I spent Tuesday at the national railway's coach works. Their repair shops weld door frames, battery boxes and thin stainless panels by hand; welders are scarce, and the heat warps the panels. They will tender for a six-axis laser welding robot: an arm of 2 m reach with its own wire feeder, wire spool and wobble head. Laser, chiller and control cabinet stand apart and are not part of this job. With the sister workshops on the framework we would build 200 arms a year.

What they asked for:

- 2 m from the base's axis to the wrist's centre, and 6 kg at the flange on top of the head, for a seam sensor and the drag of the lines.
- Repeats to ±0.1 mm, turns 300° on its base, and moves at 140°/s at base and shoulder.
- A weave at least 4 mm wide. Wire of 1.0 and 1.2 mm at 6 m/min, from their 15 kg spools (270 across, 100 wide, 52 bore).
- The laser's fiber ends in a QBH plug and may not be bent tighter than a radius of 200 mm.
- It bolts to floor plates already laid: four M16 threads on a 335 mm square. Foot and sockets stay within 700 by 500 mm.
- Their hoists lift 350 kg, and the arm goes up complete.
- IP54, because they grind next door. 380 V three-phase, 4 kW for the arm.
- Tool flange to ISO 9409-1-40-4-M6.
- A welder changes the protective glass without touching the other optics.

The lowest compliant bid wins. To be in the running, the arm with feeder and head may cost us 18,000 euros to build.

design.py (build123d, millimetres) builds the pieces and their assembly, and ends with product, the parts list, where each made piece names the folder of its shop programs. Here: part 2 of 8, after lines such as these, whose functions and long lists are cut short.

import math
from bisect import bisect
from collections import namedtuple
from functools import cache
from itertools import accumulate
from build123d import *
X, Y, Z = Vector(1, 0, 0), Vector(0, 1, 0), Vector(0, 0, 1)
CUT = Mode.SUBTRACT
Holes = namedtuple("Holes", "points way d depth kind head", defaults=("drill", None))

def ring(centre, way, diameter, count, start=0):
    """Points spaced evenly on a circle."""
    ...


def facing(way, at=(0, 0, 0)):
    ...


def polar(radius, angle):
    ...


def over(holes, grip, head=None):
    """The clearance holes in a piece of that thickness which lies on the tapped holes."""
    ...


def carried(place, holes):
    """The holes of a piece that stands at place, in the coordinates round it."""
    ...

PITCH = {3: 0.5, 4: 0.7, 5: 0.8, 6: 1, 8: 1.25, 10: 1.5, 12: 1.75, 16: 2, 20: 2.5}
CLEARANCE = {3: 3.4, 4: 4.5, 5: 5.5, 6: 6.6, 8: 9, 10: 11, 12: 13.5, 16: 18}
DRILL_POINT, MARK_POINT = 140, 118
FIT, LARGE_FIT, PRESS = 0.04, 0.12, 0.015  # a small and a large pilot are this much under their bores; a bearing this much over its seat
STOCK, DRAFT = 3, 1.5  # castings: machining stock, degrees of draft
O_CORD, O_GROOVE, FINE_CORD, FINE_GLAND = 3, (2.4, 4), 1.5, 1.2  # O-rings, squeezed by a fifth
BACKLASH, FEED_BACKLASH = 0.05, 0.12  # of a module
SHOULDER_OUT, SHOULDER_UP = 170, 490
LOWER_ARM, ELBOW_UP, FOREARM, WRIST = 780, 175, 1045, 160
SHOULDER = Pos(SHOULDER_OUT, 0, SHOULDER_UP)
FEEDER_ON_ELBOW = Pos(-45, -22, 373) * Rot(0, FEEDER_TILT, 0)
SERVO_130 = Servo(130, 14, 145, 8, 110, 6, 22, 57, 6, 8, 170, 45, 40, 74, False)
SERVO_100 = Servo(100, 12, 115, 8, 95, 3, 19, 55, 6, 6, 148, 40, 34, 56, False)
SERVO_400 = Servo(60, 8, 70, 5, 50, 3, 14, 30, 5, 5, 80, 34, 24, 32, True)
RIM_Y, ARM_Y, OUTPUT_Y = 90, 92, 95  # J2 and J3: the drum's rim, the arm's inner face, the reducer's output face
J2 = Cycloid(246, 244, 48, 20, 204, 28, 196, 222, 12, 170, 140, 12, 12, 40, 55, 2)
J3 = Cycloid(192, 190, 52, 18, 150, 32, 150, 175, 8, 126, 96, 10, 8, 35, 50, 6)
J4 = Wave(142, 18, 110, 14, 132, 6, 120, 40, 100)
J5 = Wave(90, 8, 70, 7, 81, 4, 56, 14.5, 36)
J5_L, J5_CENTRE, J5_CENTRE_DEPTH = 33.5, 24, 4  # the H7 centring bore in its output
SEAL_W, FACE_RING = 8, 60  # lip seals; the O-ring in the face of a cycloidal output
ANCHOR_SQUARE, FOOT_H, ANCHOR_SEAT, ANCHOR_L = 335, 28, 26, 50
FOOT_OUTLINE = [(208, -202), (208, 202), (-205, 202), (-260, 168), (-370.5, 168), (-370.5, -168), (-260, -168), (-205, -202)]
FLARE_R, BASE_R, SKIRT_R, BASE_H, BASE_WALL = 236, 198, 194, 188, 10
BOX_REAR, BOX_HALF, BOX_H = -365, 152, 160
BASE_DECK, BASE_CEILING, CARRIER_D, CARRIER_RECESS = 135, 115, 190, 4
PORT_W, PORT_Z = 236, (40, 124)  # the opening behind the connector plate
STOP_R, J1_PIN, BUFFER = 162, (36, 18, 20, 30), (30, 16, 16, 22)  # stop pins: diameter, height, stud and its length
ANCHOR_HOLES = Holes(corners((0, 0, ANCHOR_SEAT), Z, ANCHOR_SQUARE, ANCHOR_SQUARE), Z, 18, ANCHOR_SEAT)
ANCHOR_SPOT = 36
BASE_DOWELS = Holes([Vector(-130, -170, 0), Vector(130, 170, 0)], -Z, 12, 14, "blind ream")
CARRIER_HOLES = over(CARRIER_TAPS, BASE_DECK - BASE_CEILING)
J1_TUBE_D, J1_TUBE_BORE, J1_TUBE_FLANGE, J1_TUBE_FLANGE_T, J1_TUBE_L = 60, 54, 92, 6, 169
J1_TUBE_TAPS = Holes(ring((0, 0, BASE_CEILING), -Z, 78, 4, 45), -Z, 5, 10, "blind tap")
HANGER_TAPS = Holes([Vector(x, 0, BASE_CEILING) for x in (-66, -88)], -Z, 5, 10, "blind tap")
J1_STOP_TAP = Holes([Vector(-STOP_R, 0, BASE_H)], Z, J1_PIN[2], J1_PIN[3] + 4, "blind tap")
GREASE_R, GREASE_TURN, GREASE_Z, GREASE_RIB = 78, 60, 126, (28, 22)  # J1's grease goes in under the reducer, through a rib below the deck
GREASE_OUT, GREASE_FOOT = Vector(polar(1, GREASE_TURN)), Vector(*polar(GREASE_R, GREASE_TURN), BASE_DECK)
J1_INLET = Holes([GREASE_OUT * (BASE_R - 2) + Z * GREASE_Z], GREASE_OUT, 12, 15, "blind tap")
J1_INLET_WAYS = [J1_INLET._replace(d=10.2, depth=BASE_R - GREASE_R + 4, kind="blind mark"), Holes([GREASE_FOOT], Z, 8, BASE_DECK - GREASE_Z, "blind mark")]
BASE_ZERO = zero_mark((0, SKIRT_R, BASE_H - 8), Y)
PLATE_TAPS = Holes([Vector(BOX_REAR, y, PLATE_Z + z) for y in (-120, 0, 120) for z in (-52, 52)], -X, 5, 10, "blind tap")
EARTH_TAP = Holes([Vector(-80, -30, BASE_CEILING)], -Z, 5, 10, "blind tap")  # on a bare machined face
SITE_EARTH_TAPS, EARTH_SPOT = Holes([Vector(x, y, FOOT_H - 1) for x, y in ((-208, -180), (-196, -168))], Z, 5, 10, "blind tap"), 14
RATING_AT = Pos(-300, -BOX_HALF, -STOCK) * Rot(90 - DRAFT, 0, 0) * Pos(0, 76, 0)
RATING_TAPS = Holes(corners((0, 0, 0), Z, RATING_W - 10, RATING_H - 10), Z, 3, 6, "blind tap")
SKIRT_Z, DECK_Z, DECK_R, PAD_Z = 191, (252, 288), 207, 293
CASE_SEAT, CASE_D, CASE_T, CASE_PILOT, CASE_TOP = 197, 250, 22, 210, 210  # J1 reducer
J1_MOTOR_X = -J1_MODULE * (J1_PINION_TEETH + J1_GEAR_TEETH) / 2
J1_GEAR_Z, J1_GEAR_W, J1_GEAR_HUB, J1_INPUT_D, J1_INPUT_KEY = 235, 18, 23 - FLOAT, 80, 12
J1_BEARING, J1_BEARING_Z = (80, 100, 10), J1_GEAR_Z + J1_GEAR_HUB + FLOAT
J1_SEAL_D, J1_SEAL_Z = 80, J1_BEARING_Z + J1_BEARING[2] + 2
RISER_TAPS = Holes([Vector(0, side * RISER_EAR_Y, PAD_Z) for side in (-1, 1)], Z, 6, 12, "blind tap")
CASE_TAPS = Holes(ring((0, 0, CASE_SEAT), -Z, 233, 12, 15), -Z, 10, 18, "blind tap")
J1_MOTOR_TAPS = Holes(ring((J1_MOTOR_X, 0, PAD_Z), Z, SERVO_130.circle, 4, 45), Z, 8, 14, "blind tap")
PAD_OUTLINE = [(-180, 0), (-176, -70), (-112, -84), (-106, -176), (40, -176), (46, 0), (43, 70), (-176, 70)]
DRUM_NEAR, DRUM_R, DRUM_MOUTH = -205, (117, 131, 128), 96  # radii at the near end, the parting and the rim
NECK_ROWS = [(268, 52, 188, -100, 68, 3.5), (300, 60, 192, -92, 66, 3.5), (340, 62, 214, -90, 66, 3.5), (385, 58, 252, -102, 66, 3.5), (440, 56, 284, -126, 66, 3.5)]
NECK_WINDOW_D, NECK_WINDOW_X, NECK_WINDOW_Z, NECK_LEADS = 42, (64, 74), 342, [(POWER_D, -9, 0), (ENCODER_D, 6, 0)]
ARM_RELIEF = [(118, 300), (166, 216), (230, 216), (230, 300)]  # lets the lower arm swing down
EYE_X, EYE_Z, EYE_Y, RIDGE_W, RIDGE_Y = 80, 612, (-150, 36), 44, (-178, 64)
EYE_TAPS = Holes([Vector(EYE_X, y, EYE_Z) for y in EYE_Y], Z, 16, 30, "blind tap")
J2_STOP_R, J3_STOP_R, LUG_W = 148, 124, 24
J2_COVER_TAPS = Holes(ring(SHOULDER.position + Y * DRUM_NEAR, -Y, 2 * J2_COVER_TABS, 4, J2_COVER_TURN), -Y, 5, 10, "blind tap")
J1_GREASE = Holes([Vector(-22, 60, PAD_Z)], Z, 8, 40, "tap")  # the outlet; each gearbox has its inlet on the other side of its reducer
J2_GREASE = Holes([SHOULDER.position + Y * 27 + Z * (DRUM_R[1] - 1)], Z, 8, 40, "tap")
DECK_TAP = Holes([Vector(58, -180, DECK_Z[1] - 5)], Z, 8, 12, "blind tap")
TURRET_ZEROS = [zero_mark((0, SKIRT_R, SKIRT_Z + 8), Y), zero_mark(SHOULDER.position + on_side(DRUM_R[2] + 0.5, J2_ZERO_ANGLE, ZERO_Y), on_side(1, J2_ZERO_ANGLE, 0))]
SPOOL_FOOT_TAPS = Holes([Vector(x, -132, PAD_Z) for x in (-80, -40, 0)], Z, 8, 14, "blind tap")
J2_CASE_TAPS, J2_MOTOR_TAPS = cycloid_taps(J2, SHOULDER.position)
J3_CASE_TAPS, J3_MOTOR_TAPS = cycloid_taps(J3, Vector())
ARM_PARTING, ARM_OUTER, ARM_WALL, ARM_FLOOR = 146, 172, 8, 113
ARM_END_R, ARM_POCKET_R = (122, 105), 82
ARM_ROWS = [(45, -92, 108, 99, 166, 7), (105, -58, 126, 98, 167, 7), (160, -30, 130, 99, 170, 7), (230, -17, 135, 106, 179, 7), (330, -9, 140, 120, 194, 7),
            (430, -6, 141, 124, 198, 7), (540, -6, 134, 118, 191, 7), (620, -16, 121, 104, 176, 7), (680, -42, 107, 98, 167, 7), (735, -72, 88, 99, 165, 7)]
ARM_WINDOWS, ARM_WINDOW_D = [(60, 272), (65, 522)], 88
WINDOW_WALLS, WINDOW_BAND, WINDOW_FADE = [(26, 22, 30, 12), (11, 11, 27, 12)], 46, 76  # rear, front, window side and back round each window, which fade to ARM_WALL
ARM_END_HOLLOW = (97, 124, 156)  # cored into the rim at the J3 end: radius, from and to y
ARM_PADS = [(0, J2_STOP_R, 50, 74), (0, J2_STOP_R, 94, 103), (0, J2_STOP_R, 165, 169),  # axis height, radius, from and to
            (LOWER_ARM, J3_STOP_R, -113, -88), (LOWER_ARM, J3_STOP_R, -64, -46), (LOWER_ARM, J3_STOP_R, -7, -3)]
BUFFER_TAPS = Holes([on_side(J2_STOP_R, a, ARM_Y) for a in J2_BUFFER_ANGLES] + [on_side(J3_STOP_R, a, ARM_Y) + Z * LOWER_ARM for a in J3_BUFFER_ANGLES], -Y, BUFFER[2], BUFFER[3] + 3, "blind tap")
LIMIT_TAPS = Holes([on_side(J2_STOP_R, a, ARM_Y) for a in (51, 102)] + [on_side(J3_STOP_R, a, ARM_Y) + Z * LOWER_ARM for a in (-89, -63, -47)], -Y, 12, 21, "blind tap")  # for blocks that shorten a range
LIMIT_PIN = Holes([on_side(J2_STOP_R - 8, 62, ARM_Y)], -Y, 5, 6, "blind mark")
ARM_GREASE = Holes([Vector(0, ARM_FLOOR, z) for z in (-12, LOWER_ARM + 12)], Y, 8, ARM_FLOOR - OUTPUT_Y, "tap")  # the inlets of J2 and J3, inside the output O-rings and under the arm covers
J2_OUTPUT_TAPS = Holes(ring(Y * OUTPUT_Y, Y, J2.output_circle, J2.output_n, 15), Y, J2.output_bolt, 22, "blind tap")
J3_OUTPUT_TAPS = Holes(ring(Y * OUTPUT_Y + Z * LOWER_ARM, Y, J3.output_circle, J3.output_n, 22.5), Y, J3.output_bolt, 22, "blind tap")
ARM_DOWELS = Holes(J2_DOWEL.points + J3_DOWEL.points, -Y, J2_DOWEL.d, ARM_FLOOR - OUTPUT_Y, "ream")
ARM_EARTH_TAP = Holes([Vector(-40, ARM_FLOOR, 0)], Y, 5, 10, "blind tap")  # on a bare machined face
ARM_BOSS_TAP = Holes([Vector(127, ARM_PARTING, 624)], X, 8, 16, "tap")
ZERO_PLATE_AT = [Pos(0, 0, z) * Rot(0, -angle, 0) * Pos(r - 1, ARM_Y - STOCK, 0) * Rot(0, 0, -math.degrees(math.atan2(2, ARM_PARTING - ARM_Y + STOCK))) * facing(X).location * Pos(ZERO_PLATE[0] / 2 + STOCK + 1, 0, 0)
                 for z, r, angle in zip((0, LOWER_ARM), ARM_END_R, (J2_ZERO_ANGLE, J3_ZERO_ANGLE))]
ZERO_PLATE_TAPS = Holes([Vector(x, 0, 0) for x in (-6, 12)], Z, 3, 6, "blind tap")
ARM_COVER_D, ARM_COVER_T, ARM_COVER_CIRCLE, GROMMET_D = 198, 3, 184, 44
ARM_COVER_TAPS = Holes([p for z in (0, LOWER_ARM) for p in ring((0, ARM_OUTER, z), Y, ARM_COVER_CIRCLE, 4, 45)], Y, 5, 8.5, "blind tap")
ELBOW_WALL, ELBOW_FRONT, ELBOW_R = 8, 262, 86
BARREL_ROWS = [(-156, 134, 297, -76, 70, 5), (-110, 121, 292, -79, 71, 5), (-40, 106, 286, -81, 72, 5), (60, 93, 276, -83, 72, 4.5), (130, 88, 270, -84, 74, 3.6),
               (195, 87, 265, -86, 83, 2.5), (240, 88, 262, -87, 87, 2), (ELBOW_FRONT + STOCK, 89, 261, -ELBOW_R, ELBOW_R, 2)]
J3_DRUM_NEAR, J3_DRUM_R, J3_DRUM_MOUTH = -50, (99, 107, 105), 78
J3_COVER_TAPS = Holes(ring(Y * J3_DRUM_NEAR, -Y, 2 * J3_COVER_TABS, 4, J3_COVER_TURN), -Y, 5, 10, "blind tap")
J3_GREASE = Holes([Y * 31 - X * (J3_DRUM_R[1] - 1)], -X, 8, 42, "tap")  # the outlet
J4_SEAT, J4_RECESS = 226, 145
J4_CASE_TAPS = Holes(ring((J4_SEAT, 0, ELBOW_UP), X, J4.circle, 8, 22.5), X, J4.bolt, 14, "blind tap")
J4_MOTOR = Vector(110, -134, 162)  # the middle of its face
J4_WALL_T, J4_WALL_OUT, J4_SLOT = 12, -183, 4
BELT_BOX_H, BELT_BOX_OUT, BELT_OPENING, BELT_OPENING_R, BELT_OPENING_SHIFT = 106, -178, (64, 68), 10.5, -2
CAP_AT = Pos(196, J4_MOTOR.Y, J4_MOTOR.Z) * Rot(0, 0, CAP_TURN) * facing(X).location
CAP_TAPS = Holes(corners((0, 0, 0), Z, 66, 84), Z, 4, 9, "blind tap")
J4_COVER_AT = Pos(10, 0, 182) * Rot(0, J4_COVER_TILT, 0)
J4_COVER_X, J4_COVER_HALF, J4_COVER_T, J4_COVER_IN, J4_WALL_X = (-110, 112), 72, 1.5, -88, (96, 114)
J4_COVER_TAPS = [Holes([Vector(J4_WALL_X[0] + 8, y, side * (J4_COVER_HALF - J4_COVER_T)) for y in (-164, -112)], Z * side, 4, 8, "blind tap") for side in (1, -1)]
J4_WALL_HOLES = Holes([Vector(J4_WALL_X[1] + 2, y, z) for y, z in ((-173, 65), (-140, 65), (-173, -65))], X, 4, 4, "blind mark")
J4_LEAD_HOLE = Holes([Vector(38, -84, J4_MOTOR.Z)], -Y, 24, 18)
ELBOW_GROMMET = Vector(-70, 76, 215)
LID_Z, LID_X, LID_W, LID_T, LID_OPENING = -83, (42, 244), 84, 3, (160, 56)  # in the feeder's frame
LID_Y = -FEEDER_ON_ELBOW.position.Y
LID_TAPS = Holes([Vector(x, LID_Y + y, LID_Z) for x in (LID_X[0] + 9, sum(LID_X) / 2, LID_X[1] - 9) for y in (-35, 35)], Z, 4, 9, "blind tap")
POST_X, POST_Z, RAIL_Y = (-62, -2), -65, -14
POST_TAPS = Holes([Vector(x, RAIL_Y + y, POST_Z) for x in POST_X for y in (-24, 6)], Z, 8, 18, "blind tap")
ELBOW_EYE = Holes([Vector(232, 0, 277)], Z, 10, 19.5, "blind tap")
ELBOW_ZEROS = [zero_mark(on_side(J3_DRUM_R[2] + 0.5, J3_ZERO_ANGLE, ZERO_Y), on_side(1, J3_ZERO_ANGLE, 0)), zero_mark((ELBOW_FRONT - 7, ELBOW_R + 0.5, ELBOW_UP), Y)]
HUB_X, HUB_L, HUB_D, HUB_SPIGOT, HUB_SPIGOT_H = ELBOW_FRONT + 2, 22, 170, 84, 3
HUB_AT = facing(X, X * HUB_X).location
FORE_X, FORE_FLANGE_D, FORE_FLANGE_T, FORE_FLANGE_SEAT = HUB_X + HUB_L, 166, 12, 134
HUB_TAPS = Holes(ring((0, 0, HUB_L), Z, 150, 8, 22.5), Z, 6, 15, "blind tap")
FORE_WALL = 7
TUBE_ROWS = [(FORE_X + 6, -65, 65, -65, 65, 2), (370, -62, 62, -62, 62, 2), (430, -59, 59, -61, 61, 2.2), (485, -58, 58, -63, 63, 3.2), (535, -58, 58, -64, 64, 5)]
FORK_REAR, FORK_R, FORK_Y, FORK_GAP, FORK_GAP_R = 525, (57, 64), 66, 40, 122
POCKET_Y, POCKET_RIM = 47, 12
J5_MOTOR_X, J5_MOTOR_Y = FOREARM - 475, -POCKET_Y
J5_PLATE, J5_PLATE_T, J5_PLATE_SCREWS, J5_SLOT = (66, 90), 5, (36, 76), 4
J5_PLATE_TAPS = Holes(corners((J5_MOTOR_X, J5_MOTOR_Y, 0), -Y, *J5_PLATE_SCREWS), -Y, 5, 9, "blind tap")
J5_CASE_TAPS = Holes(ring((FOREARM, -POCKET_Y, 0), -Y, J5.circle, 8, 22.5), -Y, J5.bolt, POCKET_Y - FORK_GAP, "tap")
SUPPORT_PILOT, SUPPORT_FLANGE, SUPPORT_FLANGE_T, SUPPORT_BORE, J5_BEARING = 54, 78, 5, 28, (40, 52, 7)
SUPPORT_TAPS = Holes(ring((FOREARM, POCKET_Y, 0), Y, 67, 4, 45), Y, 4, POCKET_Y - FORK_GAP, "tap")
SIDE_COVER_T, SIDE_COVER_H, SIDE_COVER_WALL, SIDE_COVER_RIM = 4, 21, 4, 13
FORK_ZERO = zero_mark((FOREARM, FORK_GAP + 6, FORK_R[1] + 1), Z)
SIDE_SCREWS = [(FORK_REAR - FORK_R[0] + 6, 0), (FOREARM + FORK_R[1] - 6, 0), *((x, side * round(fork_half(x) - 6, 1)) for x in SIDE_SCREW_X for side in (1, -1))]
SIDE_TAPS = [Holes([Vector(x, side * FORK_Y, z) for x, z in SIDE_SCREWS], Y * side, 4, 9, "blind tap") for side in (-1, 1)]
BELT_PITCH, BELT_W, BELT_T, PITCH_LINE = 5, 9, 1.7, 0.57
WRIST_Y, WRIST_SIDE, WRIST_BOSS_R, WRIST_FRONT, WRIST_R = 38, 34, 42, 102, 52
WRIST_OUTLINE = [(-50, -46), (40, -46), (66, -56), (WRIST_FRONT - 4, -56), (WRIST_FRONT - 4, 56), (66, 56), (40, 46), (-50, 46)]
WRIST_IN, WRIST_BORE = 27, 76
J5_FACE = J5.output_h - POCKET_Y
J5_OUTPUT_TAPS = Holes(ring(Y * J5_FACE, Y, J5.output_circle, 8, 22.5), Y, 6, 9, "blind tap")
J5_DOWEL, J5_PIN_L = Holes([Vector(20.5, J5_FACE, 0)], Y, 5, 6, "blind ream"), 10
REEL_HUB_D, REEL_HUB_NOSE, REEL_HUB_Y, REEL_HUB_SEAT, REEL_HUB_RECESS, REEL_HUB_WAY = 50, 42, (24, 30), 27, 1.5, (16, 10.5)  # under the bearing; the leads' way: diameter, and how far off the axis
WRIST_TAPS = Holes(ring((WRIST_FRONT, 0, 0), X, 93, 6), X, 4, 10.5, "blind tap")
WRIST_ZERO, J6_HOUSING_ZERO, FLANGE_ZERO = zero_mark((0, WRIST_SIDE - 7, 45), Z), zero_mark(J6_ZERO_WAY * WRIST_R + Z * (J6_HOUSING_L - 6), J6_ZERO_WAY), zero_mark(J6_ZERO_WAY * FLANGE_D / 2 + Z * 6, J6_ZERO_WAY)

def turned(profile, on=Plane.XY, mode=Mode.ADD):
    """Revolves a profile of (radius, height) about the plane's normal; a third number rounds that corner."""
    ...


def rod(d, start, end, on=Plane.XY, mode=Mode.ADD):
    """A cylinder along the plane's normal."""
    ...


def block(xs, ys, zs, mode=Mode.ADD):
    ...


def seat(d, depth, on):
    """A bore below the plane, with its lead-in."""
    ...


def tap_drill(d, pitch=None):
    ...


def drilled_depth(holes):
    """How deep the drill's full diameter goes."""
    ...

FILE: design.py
def drill(*patterns):
    tools = []
    for holes in patterns:
        r, deep = holes.d / 2, drilled_depth(holes)
        core = {"blind tap": tap_drill(holes.d, PITCH.get(holes.d, 1)) / 2, "blind ream": r - 0.1}.get(holes.kind, r)
        point = core / math.tan(math.radians((MARK_POINT if "mark" in holes.kind else DRILL_POINT) / 2)) if holes.kind.startswith("blind") else 0
        mouth = [(holes.head[0] / 2, 1), (holes.head[0] / 2, -holes.head[1]), (r, -holes.head[1])] if holes.head else [(r, 1)]
        end = [(r, -holes.depth), (core, -holes.depth), (core, -deep)] if core < r else [(r, -deep - (not point))]
        with BuildPart(mode=Mode.PRIVATE) as tool:
            turned([(0, 1), *mouth, *end, (0, end[-1][1] - point)])
        tools += [facing(holes.way, p) * tool.part for p in holes.points]
    add(tools, mode=CUT)


def outline(points, radius=0):
    with BuildSketch() as shape:
        Polygon(*points, align=None)
        if radius:
            fillet(shape.vertices(), radius)
    return shape.sketch


def oblong(w, h, radius, at=(0, 0)):
    with BuildSketch() as shape:
        with Locations(at):
            RectangleRounded(w, h, radius)
    return shape.sketch


def link_shape(a, ra, b, rb):
    """Two circles on the x axis and their tangents."""
    turn = math.degrees(math.acos((ra - rb) / (b - a)))
    (ua, va), (ub, vb) = polar(ra, turn), polar(rb, turn)
    with BuildSketch() as shape:
        with BuildLine():
            ThreePointArc((a + ua, va), (a - ra, 0), (a + ua, -va))
            Line((a + ua, -va), (b + ub, -vb))
            ThreePointArc((b + ub, -vb), (b + rb, 0), (b + ub, vb))
            Line((b + ub, vb), (a + ua, va))
        make_face()
    return shape.sketch


def prism(shape, on, start, end, taper=0, mode=Mode.ADD):
    """Extrudes a sketch along the plane's normal; with a taper it narrows toward the end."""
    face = (on.offset(start) * shape).face()
    way = on.z_dir * math.copysign(1, end - start)
    return extrude(face if face.normal_at().dot(way) > 0 else -face, abs(end - start), taper=taper, mode=mode)


def drafted(shape, on, low, high, taper=DRAFT, mode=Mode.ADD):
    """Extrudes a sketch both ways from the parting."""
    for end in (low, high):
        prism(shape, on, 0, end, taper, mode)


def bent(path, t, radius=None):
    """The section of a bent sheet: its thickness lies to the left of the path."""
    path, radius = [Vector(p) for p in path], radius or t
    ways = [(b - a).normalized() for a, b in zip(path, path[1:])]
    lefts = [Z.cross(w) for w in ways]
    mitres = [lefts[0], *((a + b) / (1 + a.dot(b)) for a, b in zip(lefts, lefts[1:])), lefts[-1]]
    other = [p + m * t for p, m in zip(path, mitres)]
    with BuildSketch() as shape:
        Polygon(*path, *other[::-1], align=None)
        for k in range(1, len(path) - 1):
            inner, outer = (other[k], path[k]) if ways[k - 1].cross(ways[k]).Z > 0 else (path[k], other[k])
            fillet(shape.vertices().sort_by_distance(inner)[0], radius)
            fillet(shape.vertices().sort_by_distance(outer)[0], radius + t)
    return shape.sketch


def brush(part, size):
    """Breaks the square edges of a sheet piece that the tumbler can't take."""
    def turn(edge):
        a, b = (face.normal_at(edge @ 0.5) for face in part.faces() if edge in face.edges())
        return a.get_angle(b)

    if size:
        chamfer([edge for edge in part.edges() if turn(edge) > 60], size)


def section(x, y0, y1, z0, z1, n, mid):
    """A cast section across X, from an ellipse (n = 2) to nearly square; both halves lean in from the parting at z = mid."""
    y, half, edges = (y0 + y1) / 2, (y1 - y0) / 2, []
    for high in (z1 - mid, z0 - mid):
        lean = math.tan(math.radians(DRAFT)) * abs(high)
        turns = [k * math.pi / 400 for k in range(401)]
        rise = [abs(math.sin(t)) ** (2 / n) if 0 < k < 400 else 0 for k, t in enumerate(turns)]
        fine = [Vector(x, y + (half - lean * r) * math.copysign(abs(math.cos(t)) ** (2 / n), math.cos(t)), mid + high * r) for t, r in zip(turns, rise)]
        run = [0, *accumulate((b - a).length for a, b in zip(fine, fine[1:]))]
        spots = [(bisect(run, s := run[-1] * k / 16) - 1, s) for k in range(1, 16)]
        points = [fine[0], *(fine[i] + (fine[i + 1] - fine[i]) * ((s - run[i]) / (run[i + 1] - run[i])) for i, s in spots), fine[-1]]
        ways = [Vector(0, -lean, way * high).normalized() * (run[-1] / 16) for way in (1, -1)]
        edges.append(Edge.make_spline(points, ways, parameters=list(range(17)), scale=False))
    return Wire(edges)


def even(rows, count=30):
    """Rows at even steps, on curves that pass through the given ones and never overshoot them."""
    steps = [math.hypot(b[0] - a[0], max(abs(v - u) for u, v in zip(a[1:5], b[1:5]))) for a, b in zip(rows, rows[1:])]
    rates = [[(v - u) / h for u, v in zip(a, b)] for a, b, h in zip(rows, rows[1:], steps)]
    slopes = [rates[0], *([2 * p * q / (p + q) if p * q > 0 else 0 for p, q in zip(a, b)] for a, b in zip(rates, rates[1:])), rates[-1]]
    out = []
    for i in range(count):
        s, k = i * sum(steps) / (count - 1), 0
        while k < len(steps) - 1 and s > steps[k]:
            s, k = s - steps[k], k + 1
        t, h = s / steps[k], steps[k]
        out.append([(1 + 2 * t) * (1 - t) ** 2 * a + t * (1 - t) ** 2 * h * p + t * t * (3 - 2 * t) * b + t * t * (t - 1) * h * q
                    for a, b, p, q in zip(rows[k], rows[k + 1], slopes[k], slopes[k + 1])])
    return out


def lofted(rows, along, mid=0, wall=0, past=0):
    """A smooth solid through rows (place along X or Z, from, to across it, y from, y to, fullness), parted at y = mid. With wall: the room inside."""
    plane, way = (Plane((0, 0, 0), Z, Y), 1) if along == Z else (Plane.XZ, -1)
    rows = [(s, a + wall, b - wall, *sorted((way * (y0 + wall), way * (y1 - wall))), n) for s, a, b, y0, y1, n in rows]
    return Solid.make_loft([plane * section(*row, way * mid) for row in even(rows)])


def gear_outline(module, teeth, backlash=BACKLASH):
    """Involute teeth of 20 degrees; one tooth points along x."""
    pitch = module * teeth / 2
    base, root, tip = pitch * math.cos(math.radians(20)), pitch - 1.25 * module, pitch + module

    def half(r):
        turn = math.acos(min(base / r, 1))
        return math.degrees((math.pi - backlash * 2) / (2 * teeth) + math.tan(math.radians(20)) - math.radians(20) - math.tan(turn) + turn)

    low = max(base, root)
    radii = [low, (low + tip) / 2, tip]
    with BuildLine() as tooth:
        for side in (-1, 1):
            ThreePointArc(*(polar(r, side * half(r)) for r in radii))
            if low > root:
                Line(polar(root, side * half(low)), polar(low, side * half(low)))
        ThreePointArc(*(polar(tip, side * half(tip)) for side in (-1, 0, 1)))
        ThreePointArc(polar(root, half(low)), polar(root, 180 / teeth), polar(root, 360 / teeth - half(low)))
    return Face(Wire([edge.rotate(Axis.Z, 360 * k / teeth) for k in range(teeth) for edge in tooth.edges()]))


def keyway_top(bore, key):
    return round(bore / 2 + 0.45 * min(key, 8), 1)


def keyway(bore, key, start, end):
    """DIN 6885, on the +x side."""
    block((0, keyway_top(bore, key)), (-key / 2, key / 2), (start, end), CUT)


def pulley_radius(teeth):
    return teeth * BELT_PITCH / (2 * math.pi) - PITCH_LINE


# ================================================================ castings: skin with its stock, less the cored room, less what is machined
# The foundry delivers the A356 castings in the T6 temper
J2_AXIS, J3_AXIS = facing(Y, SHOULDER.position), facing(Y)
J4_AXIS = facing(X, (0, 0, ELBOW_UP))


@cache
def base_skin():
    with BuildPart() as skin:
        prism(oblong(260, 2 * BOX_HALF, 10, (BOX_REAR - 7 + 130, 0)), Plane.XY, -STOCK, BOX_H, DRAFT)
        fillet(skin.edges().group_by(Axis.Z)[-1], 9)
        turned([(0, -STOCK), (450, -STOCK), (450, FOOT_H), (FLARE_R - 10, FOOT_H, 16), (BASE_R, 78, 130), (SKIRT_R, BASE_H + STOCK), (0, BASE_H + STOCK)])
        prism(outline(FOOT_OUTLINE, 22), Plane.XY, -STOCK, BASE_H + 10, DRAFT - 0.4, Mode.INTERSECT)
        with BuildPart(mode=CUT):  # the well round the J1 reducer
            turned([(CARRIER_D / 2 + 14, BASE_DECK + CARRIER_RECESS + STOCK), (CARRIER_D / 2 + 22, BASE_DECK), (SKIRT_R - BASE_WALL - 7, BASE_DECK), (SKIRT_R - BASE_WALL - 2, BASE_DECK + 5),
                    (SKIRT_R - BASE_WALL, BASE_H + 10), (0, BASE_H + 10), (0, BASE_DECK + CARRIER_RECESS + STOCK)])
            prism(oblong(64, 48, 18, (-STOP_R - 8, 0)), Plane.XY, BASE_DECK - 1, BASE_H + 11, DRAFT, CUT)
    return skin.part


@cache
def base_room():
    with BuildPart() as room:
        roof = BASE_DECK - 14
        turned([(0, -40), (BASE_R - BASE_WALL - 1, -40), (BASE_R - BASE_WALL + 2, -STOCK), (SKIRT_R - BASE_WALL + 1, roof - 10), (SKIRT_R - BASE_WALL - 9, roof), (CARRIER_D / 2 + 18, roof),
                (CARRIER_D / 2 - 2, BASE_CEILING - STOCK), (J1_TUBE_D / 2 - STOCK, BASE_CEILING - STOCK), (J1_TUBE_D / 2 - STOCK - 2, BASE_H - 20), (0, BASE_H - 20)])
        prism(oblong(2 * (BOX_HALF - 16), roof - 14, 12, (0, (roof + 14) / 2)), facing(X), BOX_REAR + 18, -120)
        prism(oblong(2 * (BOX_HALF - 17), 60, 11, (0, BOX_H - BASE_WALL - 30)), facing(X), BOX_REAR + 19, -SKIRT_R - 6)
        prism(oblong(PORT_W, PORT_Z[1] - PORT_Z[0], 20, (0, sum(PORT_Z) / 2)), facing(X), BOX_REAR - 20, BOX_REAR + 30)
        rib = [(side * width / 2, z) for side, width, z in ((-1, GREASE_RIB[1], BASE_CEILING + 1), (1, GREASE_RIB[1], BASE_CEILING + 1), (1, GREASE_RIB[0], roof + 1), (-1, GREASE_RIB[0], roof + 1))]
        prism(outline(rib), Plane((0, 0, 0), Z.cross(GREASE_OUT), GREASE_OUT), GREASE_R, BASE_R, mode=CUT)
    return room.part


def make_base():
    with BuildPart() as base:
        add(base_skin())
        add(base_room(), mode=CUT)
        block((-500, 500), (-300, 300), (-10, 0), CUT)
        block((-500, 500), (-300, 300), (BASE_H, BASE_H + 10), CUT)
        block((BOX_REAR - 20, BOX_REAR), (-300, 300), (-10, 200), CUT)
        rod(CARRIER_D + 40, BASE_DECK + CARRIER_RECESS, BASE_H, mode=CUT)
        seat(CARRIER_D, CARRIER_RECESS, Plane.XY.offset(BASE_DECK + CARRIER_RECESS))
        rod(CARRIER_D + 30, BASE_CEILING - 10, BASE_CEILING, mode=CUT)
        seat(J1_TUBE_D, 30, facing(-Z, Z * BASE_CEILING))
        for p in ANCHOR_HOLES.points:
            rod(ANCHOR_SPOT, 0, BASE_H, facing(Z, p), CUT)
        for p in SITE_EARTH_TAPS.points:
            rod(EARTH_SPOT, 0, 10, facing(Z, p), CUT)
        drill(ANCHOR_HOLES, BASE_DOWELS, CARRIER_HOLES, J1_TUBE_TAPS, HANGER_TAPS, EARTH_TAP, SITE_EARTH_TAPS, J1_STOP_TAP, BASE_ZERO, PLATE_TAPS, carried(RATING_AT, RATING_TAPS), J1_INLET)
        for way in J1_INLET_WAYS:
            drill(way)
    return base.part


def drum_room(unit, on, mouth, near, inside):
    """The cored chambers of motor and reducer, with their prints; inside: the motor chamber's radii at both ends."""
    face, wall = unit.motor_face - STOCK, unit.back - 6
    turned([(0, near - 40), (mouth - 2, near - 40), (mouth, near - STOCK), (mouth + 1, near + 16), (inside[0], near + 26), (inside[1], face - 8), (inside[1] - 8, face), (unit.hub / 2 + 3, face),
            (unit.hub / 2 + 3, wall), (unit.pilot / 2 - 10, wall), (unit.pilot / 2 - STOCK - 1, wall + 6), (unit.pilot / 2 - STOCK, unit.seat + STOCK), (unit.rim / 2 - STOCK - 1, unit.seat + STOCK),
            (unit.rim / 2 - STOCK, RIM_Y + STOCK), (unit.rim / 2 - STOCK - 2, RIM_Y + 40), (0, RIM_Y + 40)], on)


def motor_seat_d(motor):
    return motor.circle + 3 * motor.bolt + 4


def drum_seats(unit, motor, on, near):
    """What is machined in a drum: rim, reducer seat, seal bore, motor seat and the face for the cover."""
    back = facing(-Y, on.origin)
    rod(unit.rim + 40, RIM_Y, RIM_Y + 10, on, CUT)
    seat(unit.rim, RIM_Y - unit.seat, on.offset(RIM_Y))
    seat(unit.pilot, unit.seat - unit.back + 2, on.offset(unit.seat))
    rod(motor_seat_d(motor), unit.motor_face - 10, unit.motor_face, on, CUT)
    seat(motor.pilot, motor.pilot_h + 1, back.offset(-unit.motor_face))
    seat(unit.seal, SEAL_W, back.offset(-unit.motor_face - motor.pilot_h - 1))
    rod(2 * near[1], near[0] - 10, near[0], on, CUT)


@cache
def turret_skin():
    slope = math.tan(math.radians(DRAFT)) * DECK_R
    with BuildPart() as skin:
        turned([(0, DRUM_NEAR - STOCK), (DRUM_R[0], DRUM_NEAR - STOCK), (DRUM_R[1], 0), (DRUM_R[2], RIM_Y + STOCK), (0, RIM_Y + STOCK)], J2_AXIS)
        add(lofted(NECK_ROWS, Z))
        with BuildPart():  # ridge for the lifting eyes
            drafted(outline([(EYE_X - RIDGE_W / 2, SHOULDER_UP + 30), (EYE_X + RIDGE_W, SHOULDER_UP + 60), (EYE_X + RIDGE_W, EYE_Z - 12), (EYE_X + RIDGE_W / 2 + 4, EYE_Z + 8),
                             (EYE_X - RIDGE_W / 2 - 5, EYE_Z + 8)], 7), Plane.XZ, -RIDGE_Y[1], -RIDGE_Y[0])
        prism(oblong(LUG_W + 4, 34, 6, (SHOULDER_OUT, SHOULDER_UP - J2_STOP_R + 3)), Plane.XZ, -40, 2 - RIM_Y, DRAFT)  # J2 stop lug
        with BuildPart():  # ten-sided deck
            prism(outline([polar(DECK_R, 36 * k) for k in range(10)], 40), Plane.XY, *DECK_Z)
            prism(outline([(-DECK_R, DECK_Z[0] + slope), (0, DECK_Z[0] + 0.1), (DECK_R, DECK_Z[0] + slope), (DECK_R, DECK_Z[1] - slope), (0, DECK_Z[1] - 0.1), (-DECK_R, DECK_Z[1] - slope)]),
                  facing(X), -2 * DECK_R, 2 * DECK_R, mode=Mode.INTERSECT)
        turned([(0, SKIRT_Z - STOCK - slope), (SKIRT_R, SKIRT_Z - STOCK), (SKIRT_R, DECK_Z[0] + 12), (0, DECK_Z[0] + 12)])
        with BuildPart():  # pad for the J1 motor and the spool bracket
            prism(outline(PAD_OUTLINE, 12), Plane.XY, DECK_Z[1] - 12, PAD_Z + 10)
            prism(outline([(-DECK_R, 0), (DECK_R, 0), (DECK_R, PAD_Z + 1.5), (0, PAD_Z + 1.5 + slope), (-DECK_R, PAD_Z + 1.5)]), facing(X), -2 * DECK_R, 2 * DECK_R, mode=Mode.INTERSECT)
        prism(outline(ARM_RELIEF), Plane.XZ, -DECK_R, -RIM_Y, DRAFT, CUT)
    return skin.part


@cache
def turret_lower_room():
    inner, roof = SKIRT_R - 10, DECK_Z[1] - 18
    with BuildPart() as room:
        turned([(0, SKIRT_Z - 45), (inner, SKIRT_Z - 40), (inner, roof - 8), (inner - 8, roof), (108, roof), (101, roof - 7), (101, 240), (110, 228), (127, 226), (133, 220), (133, CASE_SEAT - STOCK), (0, CASE_SEAT - STOCK)])
        rod(84, CASE_TOP + 3, PAD_Z, facing(Z, (J1_MOTOR_X, 0, 0)), CUT)
        for inside, foot in ((120, CASE_SEAT), (CASE_D / 2 + 17, SKIRT_Z + 1)):  # J1 stop rib
            block((inside, SKIRT_R), (-8, 8), (foot, PAD_Z), CUT)
        prism(outline([(x - 11, z - 7) for x, z in ARM_RELIEF]), Plane.XZ, -DECK_R, 10 - RIM_Y, mode=CUT)
        turned([(0, SKIRT_Z - 10), (CASE_PILOT / 2 - STOCK, SKIRT_Z - 10), (CASE_PILOT / 2 - STOCK, CASE_TOP + 2), (90, CASE_TOP + 8), (90, J1_GEAR_Z + J1_GEAR_W + 4), (J1_BEARING[1] / 2 - STOCK, J1_GEAR_Z + J1_GEAR_W + 4),
                (J1_BEARING[1] / 2 - STOCK, J1_BEARING_Z + J1_BEARING[2] - STOCK), (J1_SEAL_D / 2 - STOCK, J1_BEARING_Z + J1_BEARING[2] - STOCK), (J1_SEAL_D / 2 - STOCK, PAD_Z + 16), (0, PAD_Z + 18)])
        turned([(0, J1_GEAR_Z - 11), (29, J1_GEAR_Z - 11), (29, PAD_Z + 28), (0, PAD_Z + 30)], facing(Z, (J1_MOTOR_X, 0, 0)))
    return room.part


@cache
def turret_upper_room():
    with BuildPart() as room:
        add(lofted(NECK_ROWS, Z, wall=12))
        block((-100, 400), (-200, 200), (200, DECK_Z[1] + 2), CUT)
        rod(2 * DRUM_R[1] - 6, -24, 100, J2_AXIS, CUT)
        drum_room(J2, J2_AXIS, DRUM_MOUTH, DRUM_NEAR, (DRUM_R[0] - 11, DRUM_R[1] - 14))
        turned([(0, 30), (NECK_WINDOW_D / 2, 31), (NECK_WINDOW_D / 2, 100), (0, 100)], facing(X, (0, 0, NECK_WINDOW_Z)))
    return room.part


def make_turret():
    with BuildPart() as turret:
        add(turret_skin())
        add([turret_lower_room(), turret_upper_room()], mode=CUT)
        rod(2 * DECK_R, SKIRT_Z - 20, SKIRT_Z, mode=CUT)
        rod(CASE_D + 30, SKIRT_Z - 1, CASE_SEAT, mode=CUT)
        seat(CASE_PILOT, CASE_TOP + 2 - CASE_SEAT, facing(-Z, Z * CASE_SEAT))
        rod(J1_BEARING[1] + 12, J1_GEAR_Z, J1_BEARING_Z, mode=CUT)
        seat(J1_BEARING[1], J1_BEARING[2], facing(-Z, Z * J1_BEARING_Z))  # the outer ring slides in, with the bearing already on the reducer
        rod(J1_INPUT_D + 12, J1_GEAR_Z, J1_SEAL_Z, mode=CUT)
        block((-200, 47), (-190, 80), (PAD_Z, PAD_Z + 12), CUT)
        seat(J1_SEAL_D, PAD_Z - J1_SEAL_Z, facing(-Z, Z * J1_SEAL_Z))
        gland = facing(Z, (J1_MOTOR_X, 0, PAD_Z - O_GROOVE[0]))
        rod(SERVO_130.pilot + 2 * O_GROOVE[1], 0, O_GROOVE[0], gland, CUT)
        seat(SERVO_130.pilot, SERVO_130.pilot_h + 1 - O_GROOVE[0], gland)
        for p in EYE_TAPS.points:
            rod(RIDGE_W - 4, 0, 12, facing(Z, p), CUT)
        drum_seats(J2, SERVO_130, J2_AXIS, (DRUM_NEAR, DRUM_R[1]))
        drill(CASE_TAPS, J1_MOTOR_TAPS, RISER_TAPS, SPOOL_FOOT_TAPS, DECK_TAP, *TURRET_ZEROS, J1_GREASE, EYE_TAPS, J2_GREASE, J2_CASE_TAPS, J2_MOTOR_TAPS, J2_COVER_TAPS)
    return turret.part


ARM_AXES = [facing(Y), facing(Y, Z * LOWER_ARM)]

@cache
def lower_arm_skin():
    with BuildPart() as skin:
        add(lofted(ARM_ROWS, Z, ARM_PARTING))
        for on, r in zip(ARM_AXES, ARM_END_R):
            turned([(0, ARM_Y - STOCK), (r - 1, ARM_Y - STOCK), (r + 1, ARM_PARTING), (r, ARM_OUTER - 8), (ARM_COVER_D / 2 + 1, ARM_OUTER + STOCK), (0, ARM_OUTER + STOCK)], on)
        for z, r, start, end in ARM_PADS:
            with BuildSketch(mode=Mode.PRIVATE) as pad:
                Polygon(polar(r - 44, start - 9), polar(r + 15, start - 6), polar(r + 18, (start + end) / 2), polar(r + 15, end + 6), polar(r - 44, end + 9), align=None)
                fillet(pad.vertices(), 12)
            for stop in (ARM_Y - STOCK + 0.5, ARM_PARTING + 8):
                prism(pad.sketch, Plane.XZ.shift_origin((0, 0, z)).offset(-ARM_PARTING), 0, ARM_PARTING - stop, DRAFT)
        boss = ARM_BOSS_TAP.points[0]  # boss for a cable clip
        drafted(oblong(18, 32, 5, (boss.X - 9, boss.Z)), Plane.XZ.offset(-ARM_PARTING), -13, 13)
    return skin.part


def arm_core_section(z, rear, front, near, back, fullness):
    """Inside the lower arm's section at that height; the walls swell round the windows."""
    shares = [min(1, max(0, 1 - (abs(z - middle) - WINDOW_BAND) / WINDOW_FADE)) for _, middle in ARM_WINDOWS]
    walls = [ARM_WALL + sum(s * s * (3 - 2 * s) * (thick - ARM_WALL) for s, thick in zip(shares, side)) for side in zip(*WINDOW_WALLS)]
    near, back = near + walls[2], back - walls[3]
    return Plane((0, 0, 0), Z, Y) * section(z, rear + walls[0], front - walls[1], near, back, fullness, max(ARM_PARTING, (near + back) / 2))


@cache
def lower_arm_room():
    hollow_r, hollow_from, hollow_to = ARM_END_HOLLOW
    with BuildPart() as room:
        add(Solid.make_loft([arm_core_section(*row) for row in even(ARM_ROWS)]))
        with BuildPart():  # on the side away from the stop pads
            turned([(0, hollow_from), (hollow_r, hollow_from, 6), (hollow_r, hollow_to, 6), (0, hollow_to)], ARM_AXES[1])
            prism(outline([(0, LOWER_ARM), *((x, LOWER_ARM + z) for x, z in (polar(2 * hollow_r, angle) for angle in (28, 90, 160, 215)))]), Plane.XZ, 0, -ARM_OUTER, mode=Mode.INTERSECT)
        for on, r in zip(ARM_AXES, (J2_STOP_R, J3_STOP_R)):
            rod(2 * r + 50, ARM_Y, ARM_FLOOR + STOCK + 6, on, CUT)
            turned([(0, ARM_FLOOR + STOCK), (ARM_POCKET_R, ARM_FLOOR + STOCK), (ARM_POCKET_R + 2, ARM_OUTER + STOCK), (ARM_POCKET_R, ARM_OUTER + 36), (0, ARM_OUTER + 36)], on)
        for x, z in ARM_WINDOWS:
            turned([(0, ARM_Y - 2), (ARM_WINDOW_D / 2 - 1, ARM_Y - 2), (ARM_WINDOW_D / 2 + 1, ARM_PARTING), (ARM_WINDOW_D / 2 + 1, ARM_PARTING + 14), (0, ARM_PARTING + 14)], facing(Y, (x, 0, z)))
    return room.part


def make_lower_arm():
    with BuildPart() as arm:
        add(lower_arm_skin())
        add(lower_arm_room(), mode=CUT)
        block((-200, 200), (ARM_Y - 10, ARM_Y), (-200, LOWER_ARM + 200), CUT)
        for on, unit in zip(ARM_AXES, (J2, J3)):
            seat(unit.output, OUTPUT_Y - ARM_Y, facing(-Y, on.origin + Y * ARM_Y))
            rod(ARM_COVER_D + 20, ARM_OUTER, ARM_OUTER + 10, on, CUT)
            rod(2 * ARM_POCKET_R - 1, ARM_FLOOR, ARM_FLOOR + 10, on, CUT)
        drill(*(over(taps, ARM_FLOOR - OUTPUT_Y) for taps in (J2_OUTPUT_TAPS, J3_OUTPUT_TAPS)), ARM_DOWELS, BUFFER_TAPS, LIMIT_TAPS, LIMIT_PIN, ARM_GREASE, ARM_COVER_TAPS, ARM_EARTH_TAP, ARM_BOSS_TAP,
              *(carried(place, ZERO_PLATE_TAPS) for place in ZERO_PLATE_AT))
    return arm.part


def in_elbow(place, points):
    """An outline across y, drawn in a tilted frame, as the elbow sees it."""
    return [((place * Pos(x, 0, z)).position.X, (place * Pos(x, 0, z)).position.Z) for x, z in points]


J4_WALL_HALF, J4_MOTOR_SEAT = J4_COVER_HALF - J4_COVER_T, 88
J4_WALL_SIDE = Plane(J4_COVER_AT * Plane.XZ.location)


@cache
def elbow_skin():
    side = Plane.XZ
    with BuildPart() as skin:
        add(lofted(BARREL_ROWS, X))
        prism(outline([(-170, -110), (BARREL_ROWS[0][0] + 18, -110), (BARREL_ROWS[0][0] + 2, -50), (BARREL_ROWS[0][0] + 0.5, 0), (BARREL_ROWS[0][0] + 2, 50), (BARREL_ROWS[0][0] + 18, 110), (-170, 110)]), Plane.XY, 100, 320, mode=CUT)
        turned([(0, J3_DRUM_NEAR - STOCK), (J3_DRUM_R[0], J3_DRUM_NEAR - STOCK), (J3_DRUM_R[1], 0), (J3_DRUM_R[2], RIM_Y + STOCK), (0, RIM_Y + STOCK)], J3_AXIS)
        with BuildPart():  # webs that carry the barrel on the drum
            with BuildSketch(mode=Mode.PRIVATE) as web:
                with BuildLine():
                    RadiusArc((-88, 30), (-128, 140), -120)
                    Polyline((-128, 140), (165, 112), (165, 92))
                    RadiusArc((165, 92), (96, 26), -78)
                    Line((96, 26), (-88, 30))
                make_face()
            drafted(web.sketch, side, -46, 40, 3)
        prism(oblong(LUG_W + 3, 40, 6, (0, J3_STOP_R - 5)), side, -40, 2 - RIM_Y, DRAFT)  # J3 stop lug
        prism(oblong(J4_WALL_X[1] - J4_WALL_X[0] + 6, 2 * J4_WALL_HALF + 10, 5, (sum(J4_WALL_X) / 2, 0)), J4_WALL_SIDE, 0, STOCK - J4_WALL_OUT, 1.1)
        with BuildPart():  # belt case
            prism(outline([(y, J4_MOTOR.Z + up * (BELT_BOX_H / 2 + lean)) for y, lean, up in ((-30, 3.5, -1), (-30, 3.5, 1), (BELT_BOX_OUT, 0, 1), (BELT_BOX_OUT, 0, -1))], 13), facing(X), J4_MOTOR.X + 1, 240)
            prism(oblong(300, 200, 1), Plane(CAP_AT), STOCK, 80, mode=CUT)
        turned([(0, 40), (GROMMET_D / 2 + 12, 40), (GROMMET_D / 2 + 10, ELBOW_GROMMET.Y + STOCK), (0, ELBOW_GROMMET.Y + STOCK)], facing(Y, (ELBOW_GROMMET.X, 0, ELBOW_GROMMET.Z)))
        drafted(outline(in_elbow(FEEDER_ON_ELBOW, [(LID_X[0] - 4, LID_Z - 30), (LID_X[1] + 4, LID_Z - 30), (LID_X[1] + 4, LID_Z + STOCK + 1), (LID_X[0] - 4, LID_Z + STOCK + 1)]), 3), side, -LID_W / 2 - 2, LID_W / 2 + 2)
        with BuildPart():  # posts for the wire feeder
            for x in POST_X:
                prism(link_shape(0, 17, 58, 15), Plane(FEEDER_ON_ELBOW * Pos(x, LID_Y, 0) * Rot(0, 0, -90)), POST_Z - 56, POST_Z + 2 * STOCK)
            prism(outline([(-80, POST_Z - 60), (80, POST_Z - 60), (80, POST_Z + 2), (0, POST_Z + 4), (-80, POST_Z + 2)]), Plane(FEEDER_ON_ELBOW * Pos(0, LID_Y, 0) * facing(X).location), -100, 100, mode=Mode.INTERSECT)
        turned([(0, ELBOW_FRONT), (ELBOW_R - 0.5, ELBOW_FRONT + 0.5), (ELBOW_R - 0.5, ELBOW_FRONT + STOCK + 0.1), (0, ELBOW_FRONT + STOCK + 3)], J4_AXIS)
        eye = ELBOW_EYE.points[0]
        turned([(0, eye.Z - 33), (19, eye.Z - 33), (16, eye.Z + STOCK), (0, eye.Z + STOCK + 0.5)], facing(Z, (eye.X, 0, 0)))
    return skin.part


@cache
def elbow_room():
    with BuildPart() as room:
        add(lofted(BARREL_ROWS, X, wall=ELBOW_WALL))
        block((-200, BARREL_ROWS[0][0] + 16), (-100, 100), (0, 400), CUT)
        block((J4_SEAT - 22, 300), (-100, 100), (0, 400), CUT)
        rod(2 * J3_DRUM_R[1] - 1, -100, 100, J3_AXIS, CUT)
        prism(oblong(LID_X[1] - LID_X[0] + 6, LID_W + 2, 8, (sum(LID_X) / 2, LID_Y)), Plane(FEEDER_ON_ELBOW), LID_Z - 14, LID_Z, mode=CUT)
        drum_room(J3, J3_AXIS, J3_DRUM_MOUTH, J3_DRUM_NEAR, (J3_DRUM_R[0] - 12, J3_DRUM_R[1] - 16))
        prism(oblong(64, 26, 12, (0, -22)), Plane.XY, 60, 130)
        turned([(0, 150), (J4.pilot / 2 - STOCK, 150), (J4.pilot / 2 - STOCK, J4_SEAT + STOCK), (J4_RECESS / 2 - STOCK, J4_SEAT + STOCK), (J4_RECESS / 2 - STOCK, ELBOW_FRONT + 40), (0, ELBOW_FRONT + 42)], J4_AXIS)
        prism(oblong(52, 78, 12, (J4_MOTOR.X + J4_WALL_T + 28, J4_MOTOR.Z + 2)), Plane.XZ, 30, -BELT_BOX_OUT - 10, 1)
        prism(oblong(*LID_OPENING, 20, (sum(LID_X) / 2, LID_Y)), Plane(FEEDER_ON_ELBOW), LID_Z - 30, LID_Z + 30)
    return room.part


def make_elbow_housing():
    with BuildPart() as elbow:
        add(elbow_skin())
        add(elbow_room(), mode=CUT)
        drum_seats(J3, SERVO_100, J3_AXIS, (J3_DRUM_NEAR, J3_DRUM_R[0] + 1))
        block((ELBOW_FRONT, ELBOW_FRONT + 10), (-100, 100), (60, 300), CUT)
        seat(J4_RECESS, ELBOW_FRONT - J4_SEAT, J4_AXIS.offset(ELBOW_FRONT))
        seat(J4.pilot, 30, J4_AXIS.offset(J4_SEAT))
        for side in (-1, 1):  # the wall that carries the J4 motor and its cover
            prism(oblong(60, 20, 1, (sum(J4_WALL_X) / 2, side * (J4_WALL_HALF + 10))), J4_WALL_SIDE, -J4_COVER_IN, 200, mode=CUT)
        block((60, 160), (J4_WALL_OUT - 10, J4_WALL_OUT), (60, 260), CUT)
        prism(oblong(60, J4_MOTOR_SEAT, 10.5, (J4_MOTOR.X - 30, J4_MOTOR.Z)), Plane.XZ, -J4_COVER_IN, 200, mode=CUT)
        prism(oblong(108, 140, 1, (-10, 0)), Plane(CAP_AT), 0, 10, mode=CUT)
        front = facing(X, J4_MOTOR)
        prism(oblong(*BELT_OPENING, BELT_OPENING_R, (BELT_OPENING_SHIFT, 0)), front, J4_WALL_T, 120, mode=CUT)
        for p, d in [(J4_MOTOR, SERVO_400.pilot + 0.4), *((p, CLEARANCE[SERVO_400.bolt]) for p in ring(J4_MOTOR, X, SERVO_400.circle, 4, 45))]:
            with BuildSketch(facing(X, p)):
                SlotCenterToCenter(J4_SLOT, d)
            extrude(amount=J4_WALL_T, mode=CUT)
        grommet = facing(Y, ELBOW_GROMMET)
        rod(GROMMET_D + 30, 0, 10, grommet, CUT)
        rod(GROMMET_D, -40, 0, grommet, CUT)
        top = Plane(FEEDER_ON_ELBOW)
        prism(oblong(LID_X[1] - LID_X[0] + 12, LID_W + 12, 1, (sum(LID_X) / 2, LID_Y)), top, LID_Z, LID_Z + 10, mode=CUT)
        prism(oblong(110, 110, 1, (sum(POST_X) / 2, 0)), top, POST_Z, POST_Z + 10, mode=CUT)
        rod(40, 0, 10, facing(Z, ELBOW_EYE.points[0]), CUT)
        drill(J3_CASE_TAPS, J3_MOTOR_TAPS, J3_COVER_TAPS, J3_GREASE, J4_CASE_TAPS, J4_LEAD_HOLE, ELBOW_EYE, *ELBOW_ZEROS, carried(CAP_AT, CAP_TAPS),
              *(carried(J4_COVER_AT, holes) for holes in (*J4_COVER_TAPS, J4_WALL_HOLES)), *(carried(FEEDER_ON_ELBOW, taps) for taps in (LID_TAPS, POST_TAPS)))
    return elbow.part


def fork_outline(grow=0):
    return link_shape(FORK_REAR, FORK_R[0] + grow, FOREARM, FORK_R[1] + grow)


@cache
def forearm_skin():
    with BuildPart() as skin:
        drafted(fork_outline(3), Plane.XZ, -FORK_Y - 2, FORK_Y + 2, 2.5)
        add(lofted(TUBE_ROWS, X))
        turned([(0, FORE_X - STOCK - 2), (FORE_FLANGE_D / 2, FORE_X - STOCK), (FORE_FLANGE_D / 2, FORE_X + FORE_FLANGE_T + 1), (FORE_FLANGE_SEAT / 2 - 1, FORE_X + FORE_FLANGE_T + 2),
                (62, FORE_X + FORE_FLANGE_T + 12), (0, FORE_X + FORE_FLANGE_T + 12)], facing(X))
        for side in (-1, 1):  # pockets for the belt and the J6 leads
            prism(fork_outline(-POCKET_RIM + 0.5), Plane.XZ, side * (FORK_Y + 3), side * (POCKET_Y + 2), 2, CUT)
    return skin.part


@cache
def forearm_room():
    with BuildPart() as room:
        add(lofted([(FORE_X + 20, -56, 56, -56, 56, 2), (370, -55, 55, -55, 55, 2), (435, -52, 52, -50, 50, 2.2), (480, -50, 50, -36, 36, 3), (550, -50, 50, -28, 40, 6), (620, -51, 51, -30, 41, 6),
                    (700, -53, 53, -41, 41, 6), (FOREARM - FORK_GAP_R + 12, -56, 56, -41, 41, 6)], X))
        rod(2 * (FORK_GAP_R + FORE_WALL), -FORK_Y, FORK_Y, facing(Y, X * FOREARM), CUT)
        turned([(0, FORE_X - 42), (HUB_SPIGOT / 2 - STOCK, FORE_X - 40), (HUB_SPIGOT / 2 - STOCK, FORE_X + 12), (50, FORE_X + 24), (0, FORE_X + 24)], facing(X))
        prism(oblong(80, 64, 9, (J5_MOTOR_X, 0)), Plane.XZ, 0, FORK_Y + 20, 0.5)
        prism(oblong(124, 76, 14, (J5_MOTOR_X + 18, 0)), Plane.XZ, 0, -FORK_Y - 20, 0.5)
    return room.part


@cache
def fork_gap():
    with BuildPart() as gap:
        turned([(0, -FORK_GAP), (FORK_GAP_R - 1, -FORK_GAP, 6), (FORK_GAP_R, 0), (FORK_GAP_R - 1, FORK_GAP, 6), (0, FORK_GAP)], facing(Y, X * FOREARM))
    return gap.part


def make_forearm():
    with BuildPart() as forearm:
        add(forearm_skin())
        add([forearm_room(), fork_gap()], mode=CUT)
        rod(200, FORE_X - 10, FORE_X, facing(X), CUT)
        seat(HUB_SPIGOT, 14, facing(-X, X * FORE_X))
        turned([(FORE_FLANGE_SEAT / 2, FORE_X + FORE_FLANGE_T), (100, FORE_X + FORE_FLANGE_T), (100, FORE_X + FORE_FLANGE_T + 6), (FORE_FLANGE_SEAT / 2, FORE_X + FORE_FLANGE_T + 6)], facing(X), CUT)
        for side, flange, pilot in ((-1, J5.flange + 4, J5.pilot), (1, SUPPORT_FLANGE + 4, SUPPORT_PILOT)):
            block((400, 1200), (side * FORK_Y, side * (FORK_Y + 10)), (-80, 80), CUT)
            floor = facing(Y * side, (FOREARM, side * POCKET_Y, 0))
            rod(flange, 0, 10, floor, CUT)
            seat(pilot, 10, floor)
        prism(oblong(J5_PLATE[0] + 2 * J5_SLOT + 6, J5_PLATE[1] + 2, 8.5, (J5_MOTOR_X, 0)), Plane.XZ, -J5_MOTOR_Y, FORK_Y, mode=CUT)
        drill(over(carried(HUB_AT, HUB_TAPS), FORE_FLANGE_T), J5_PLATE_TAPS, J5_CASE_TAPS, SUPPORT_TAPS, FORK_ZERO, *SIDE_TAPS)
    return forearm.part


@cache
def side_cover_skin():
    with BuildPart() as skin:
        prism(fork_outline(), Plane.XY, -2, SIDE_COVER_T, 3)
        prism(fork_outline(-SIDE_COVER_RIM), Plane.XY, SIDE_COVER_T, SIDE_COVER_H, 8)
        fillet(skin.edges().group_by(Axis.Z)[-1], 6)
    return skin.part


@cache
def side_cover_room():
    with BuildPart() as room:
        for end in (SIDE_COVER_H - SIDE_COVER_WALL, -16):
            prism(fork_outline(-SIDE_COVER_RIM - SIDE_COVER_WALL + 0.4), Plane.XY, -2, end, 8)
        fillet(room.edges().group_by(Axis.Z)[-1], 3)
    return room.part


SIDE_COVER_HOLES = Holes([Vector(x, z, SIDE_COVER_T) for x, z in SIDE_SCREWS], Z, CLEARANCE[4], SIDE_COVER_T)


def make_forearm_cover():
    with BuildPart() as cover:
        add(side_cover_skin())
        add(side_cover_room(), mode=CUT)
        block((400, 1200), (-80, 80), (-5, 0), CUT)
        drill(SIDE_COVER_HOLES)
    return cover.part


@cache
def wrist_skin():
    with BuildPart() as skin:
        with BuildSketch(mode=Mode.PRIVATE) as shape:
            Polygon(*WRIST_OUTLINE, align=None)
            fillet(shape.vertices().group_by(Axis.X)[0], 44)
            fillet([v for v in shape.vertices() if v.X > 30], 6)
        drafted(shape.sketch, Plane.XZ, -WRIST_SIDE, WRIST_SIDE, 2)
        fillet([e for e in skin.edges() if abs(e.center().Y) > WRIST_SIDE - 0.01], 3)
        turned([(0, -WRIST_Y - 2), (WRIST_BOSS_R - 6, -WRIST_Y - 2), (WRIST_BOSS_R - 2, -WRIST_SIDE + 2), (WRIST_BOSS_R - 2, WRIST_SIDE - 2), (WRIST_BOSS_R - 6, WRIST_Y + 2), (0, WRIST_Y + 2)], facing(Y))
        turned([(0, 60), (30, 60), (38, 76), (WRIST_R - 3, 86), (WRIST_R, 91), (WRIST_R, WRIST_FRONT + 2), (0, WRIST_FRONT + 4)], facing(X))
    return skin.part


@cache
def wrist_room():
    with BuildPart() as room:
        drafted(outline([(-42, -38), (44, -38), (76, -34), (76, 34), (44, 38), (-42, 38)], 0), Plane.XZ, -WRIST_IN + 2, WRIST_IN - 2, 2)
        prism(link_shape(0, 39, 100, 50), Plane.XZ, -40, 40, mode=Mode.INTERSECT)
        turned([(0, 60), (22, 60), (29, 78), (WRIST_BORE / 2 - 2, 88), (WRIST_BORE / 2 - 2, WRIST_FRONT + 30), (0, WRIST_FRONT + 31)], facing(X))
        turned([(0, 0), (J5_BEARING[1] / 2 - 4, 0), (J5_BEARING[1] / 2 - 5, WRIST_Y + 25), (0, WRIST_Y + 25)], facing(Y))
    return room.part


J5_WALL, J5_RELIEF = -J5_FACE - WRIST_IN, J5.output + 1
J5_OUTPUT_HOLES, J5_DOWEL_HOLE = over(J5_OUTPUT_TAPS, J5_WALL), Holes(J5_DOWEL.points, -Y, J5_DOWEL.d, J5_WALL, "ream")


def make_wrist_housing():
    with BuildPart() as wrist:
        add(wrist_skin())
        add(wrist_room(), mode=CUT)
        for side in (-1, 1):
            rod(2 * WRIST_BOSS_R, WRIST_Y, WRIST_Y + 5, facing(Y * side), CUT)
        seat(J5_RELIEF, WRIST_Y + J5_FACE, facing(-Y, -Y * WRIST_Y))
        seat(J5_BEARING[1] - PRESS, J5_BEARING[2], facing(Y, Y * WRIST_Y))
        rod(J5_BEARING[1] - 4, -WRIST_IN, WRIST_Y, facing(Y), CUT)
        rod(REEL_HUB_D, REEL_HUB_SEAT, WRIST_Y, facing(Y), CUT)
        seat(J5_CENTRE, J5_WALL, facing(Y, -Y * WRIST_IN))  # bored in line with the bearing's seat
        rod(150, WRIST_FRONT, WRIST_FRONT + 10, facing(X), CUT)
        seat(WRIST_BORE, 12, facing(X, X * WRIST_FRONT))
        drill(J5_OUTPUT_HOLES, J5_DOWEL_HOLE, WRIST_TAPS, WRIST_ZERO)
    return wrist.part
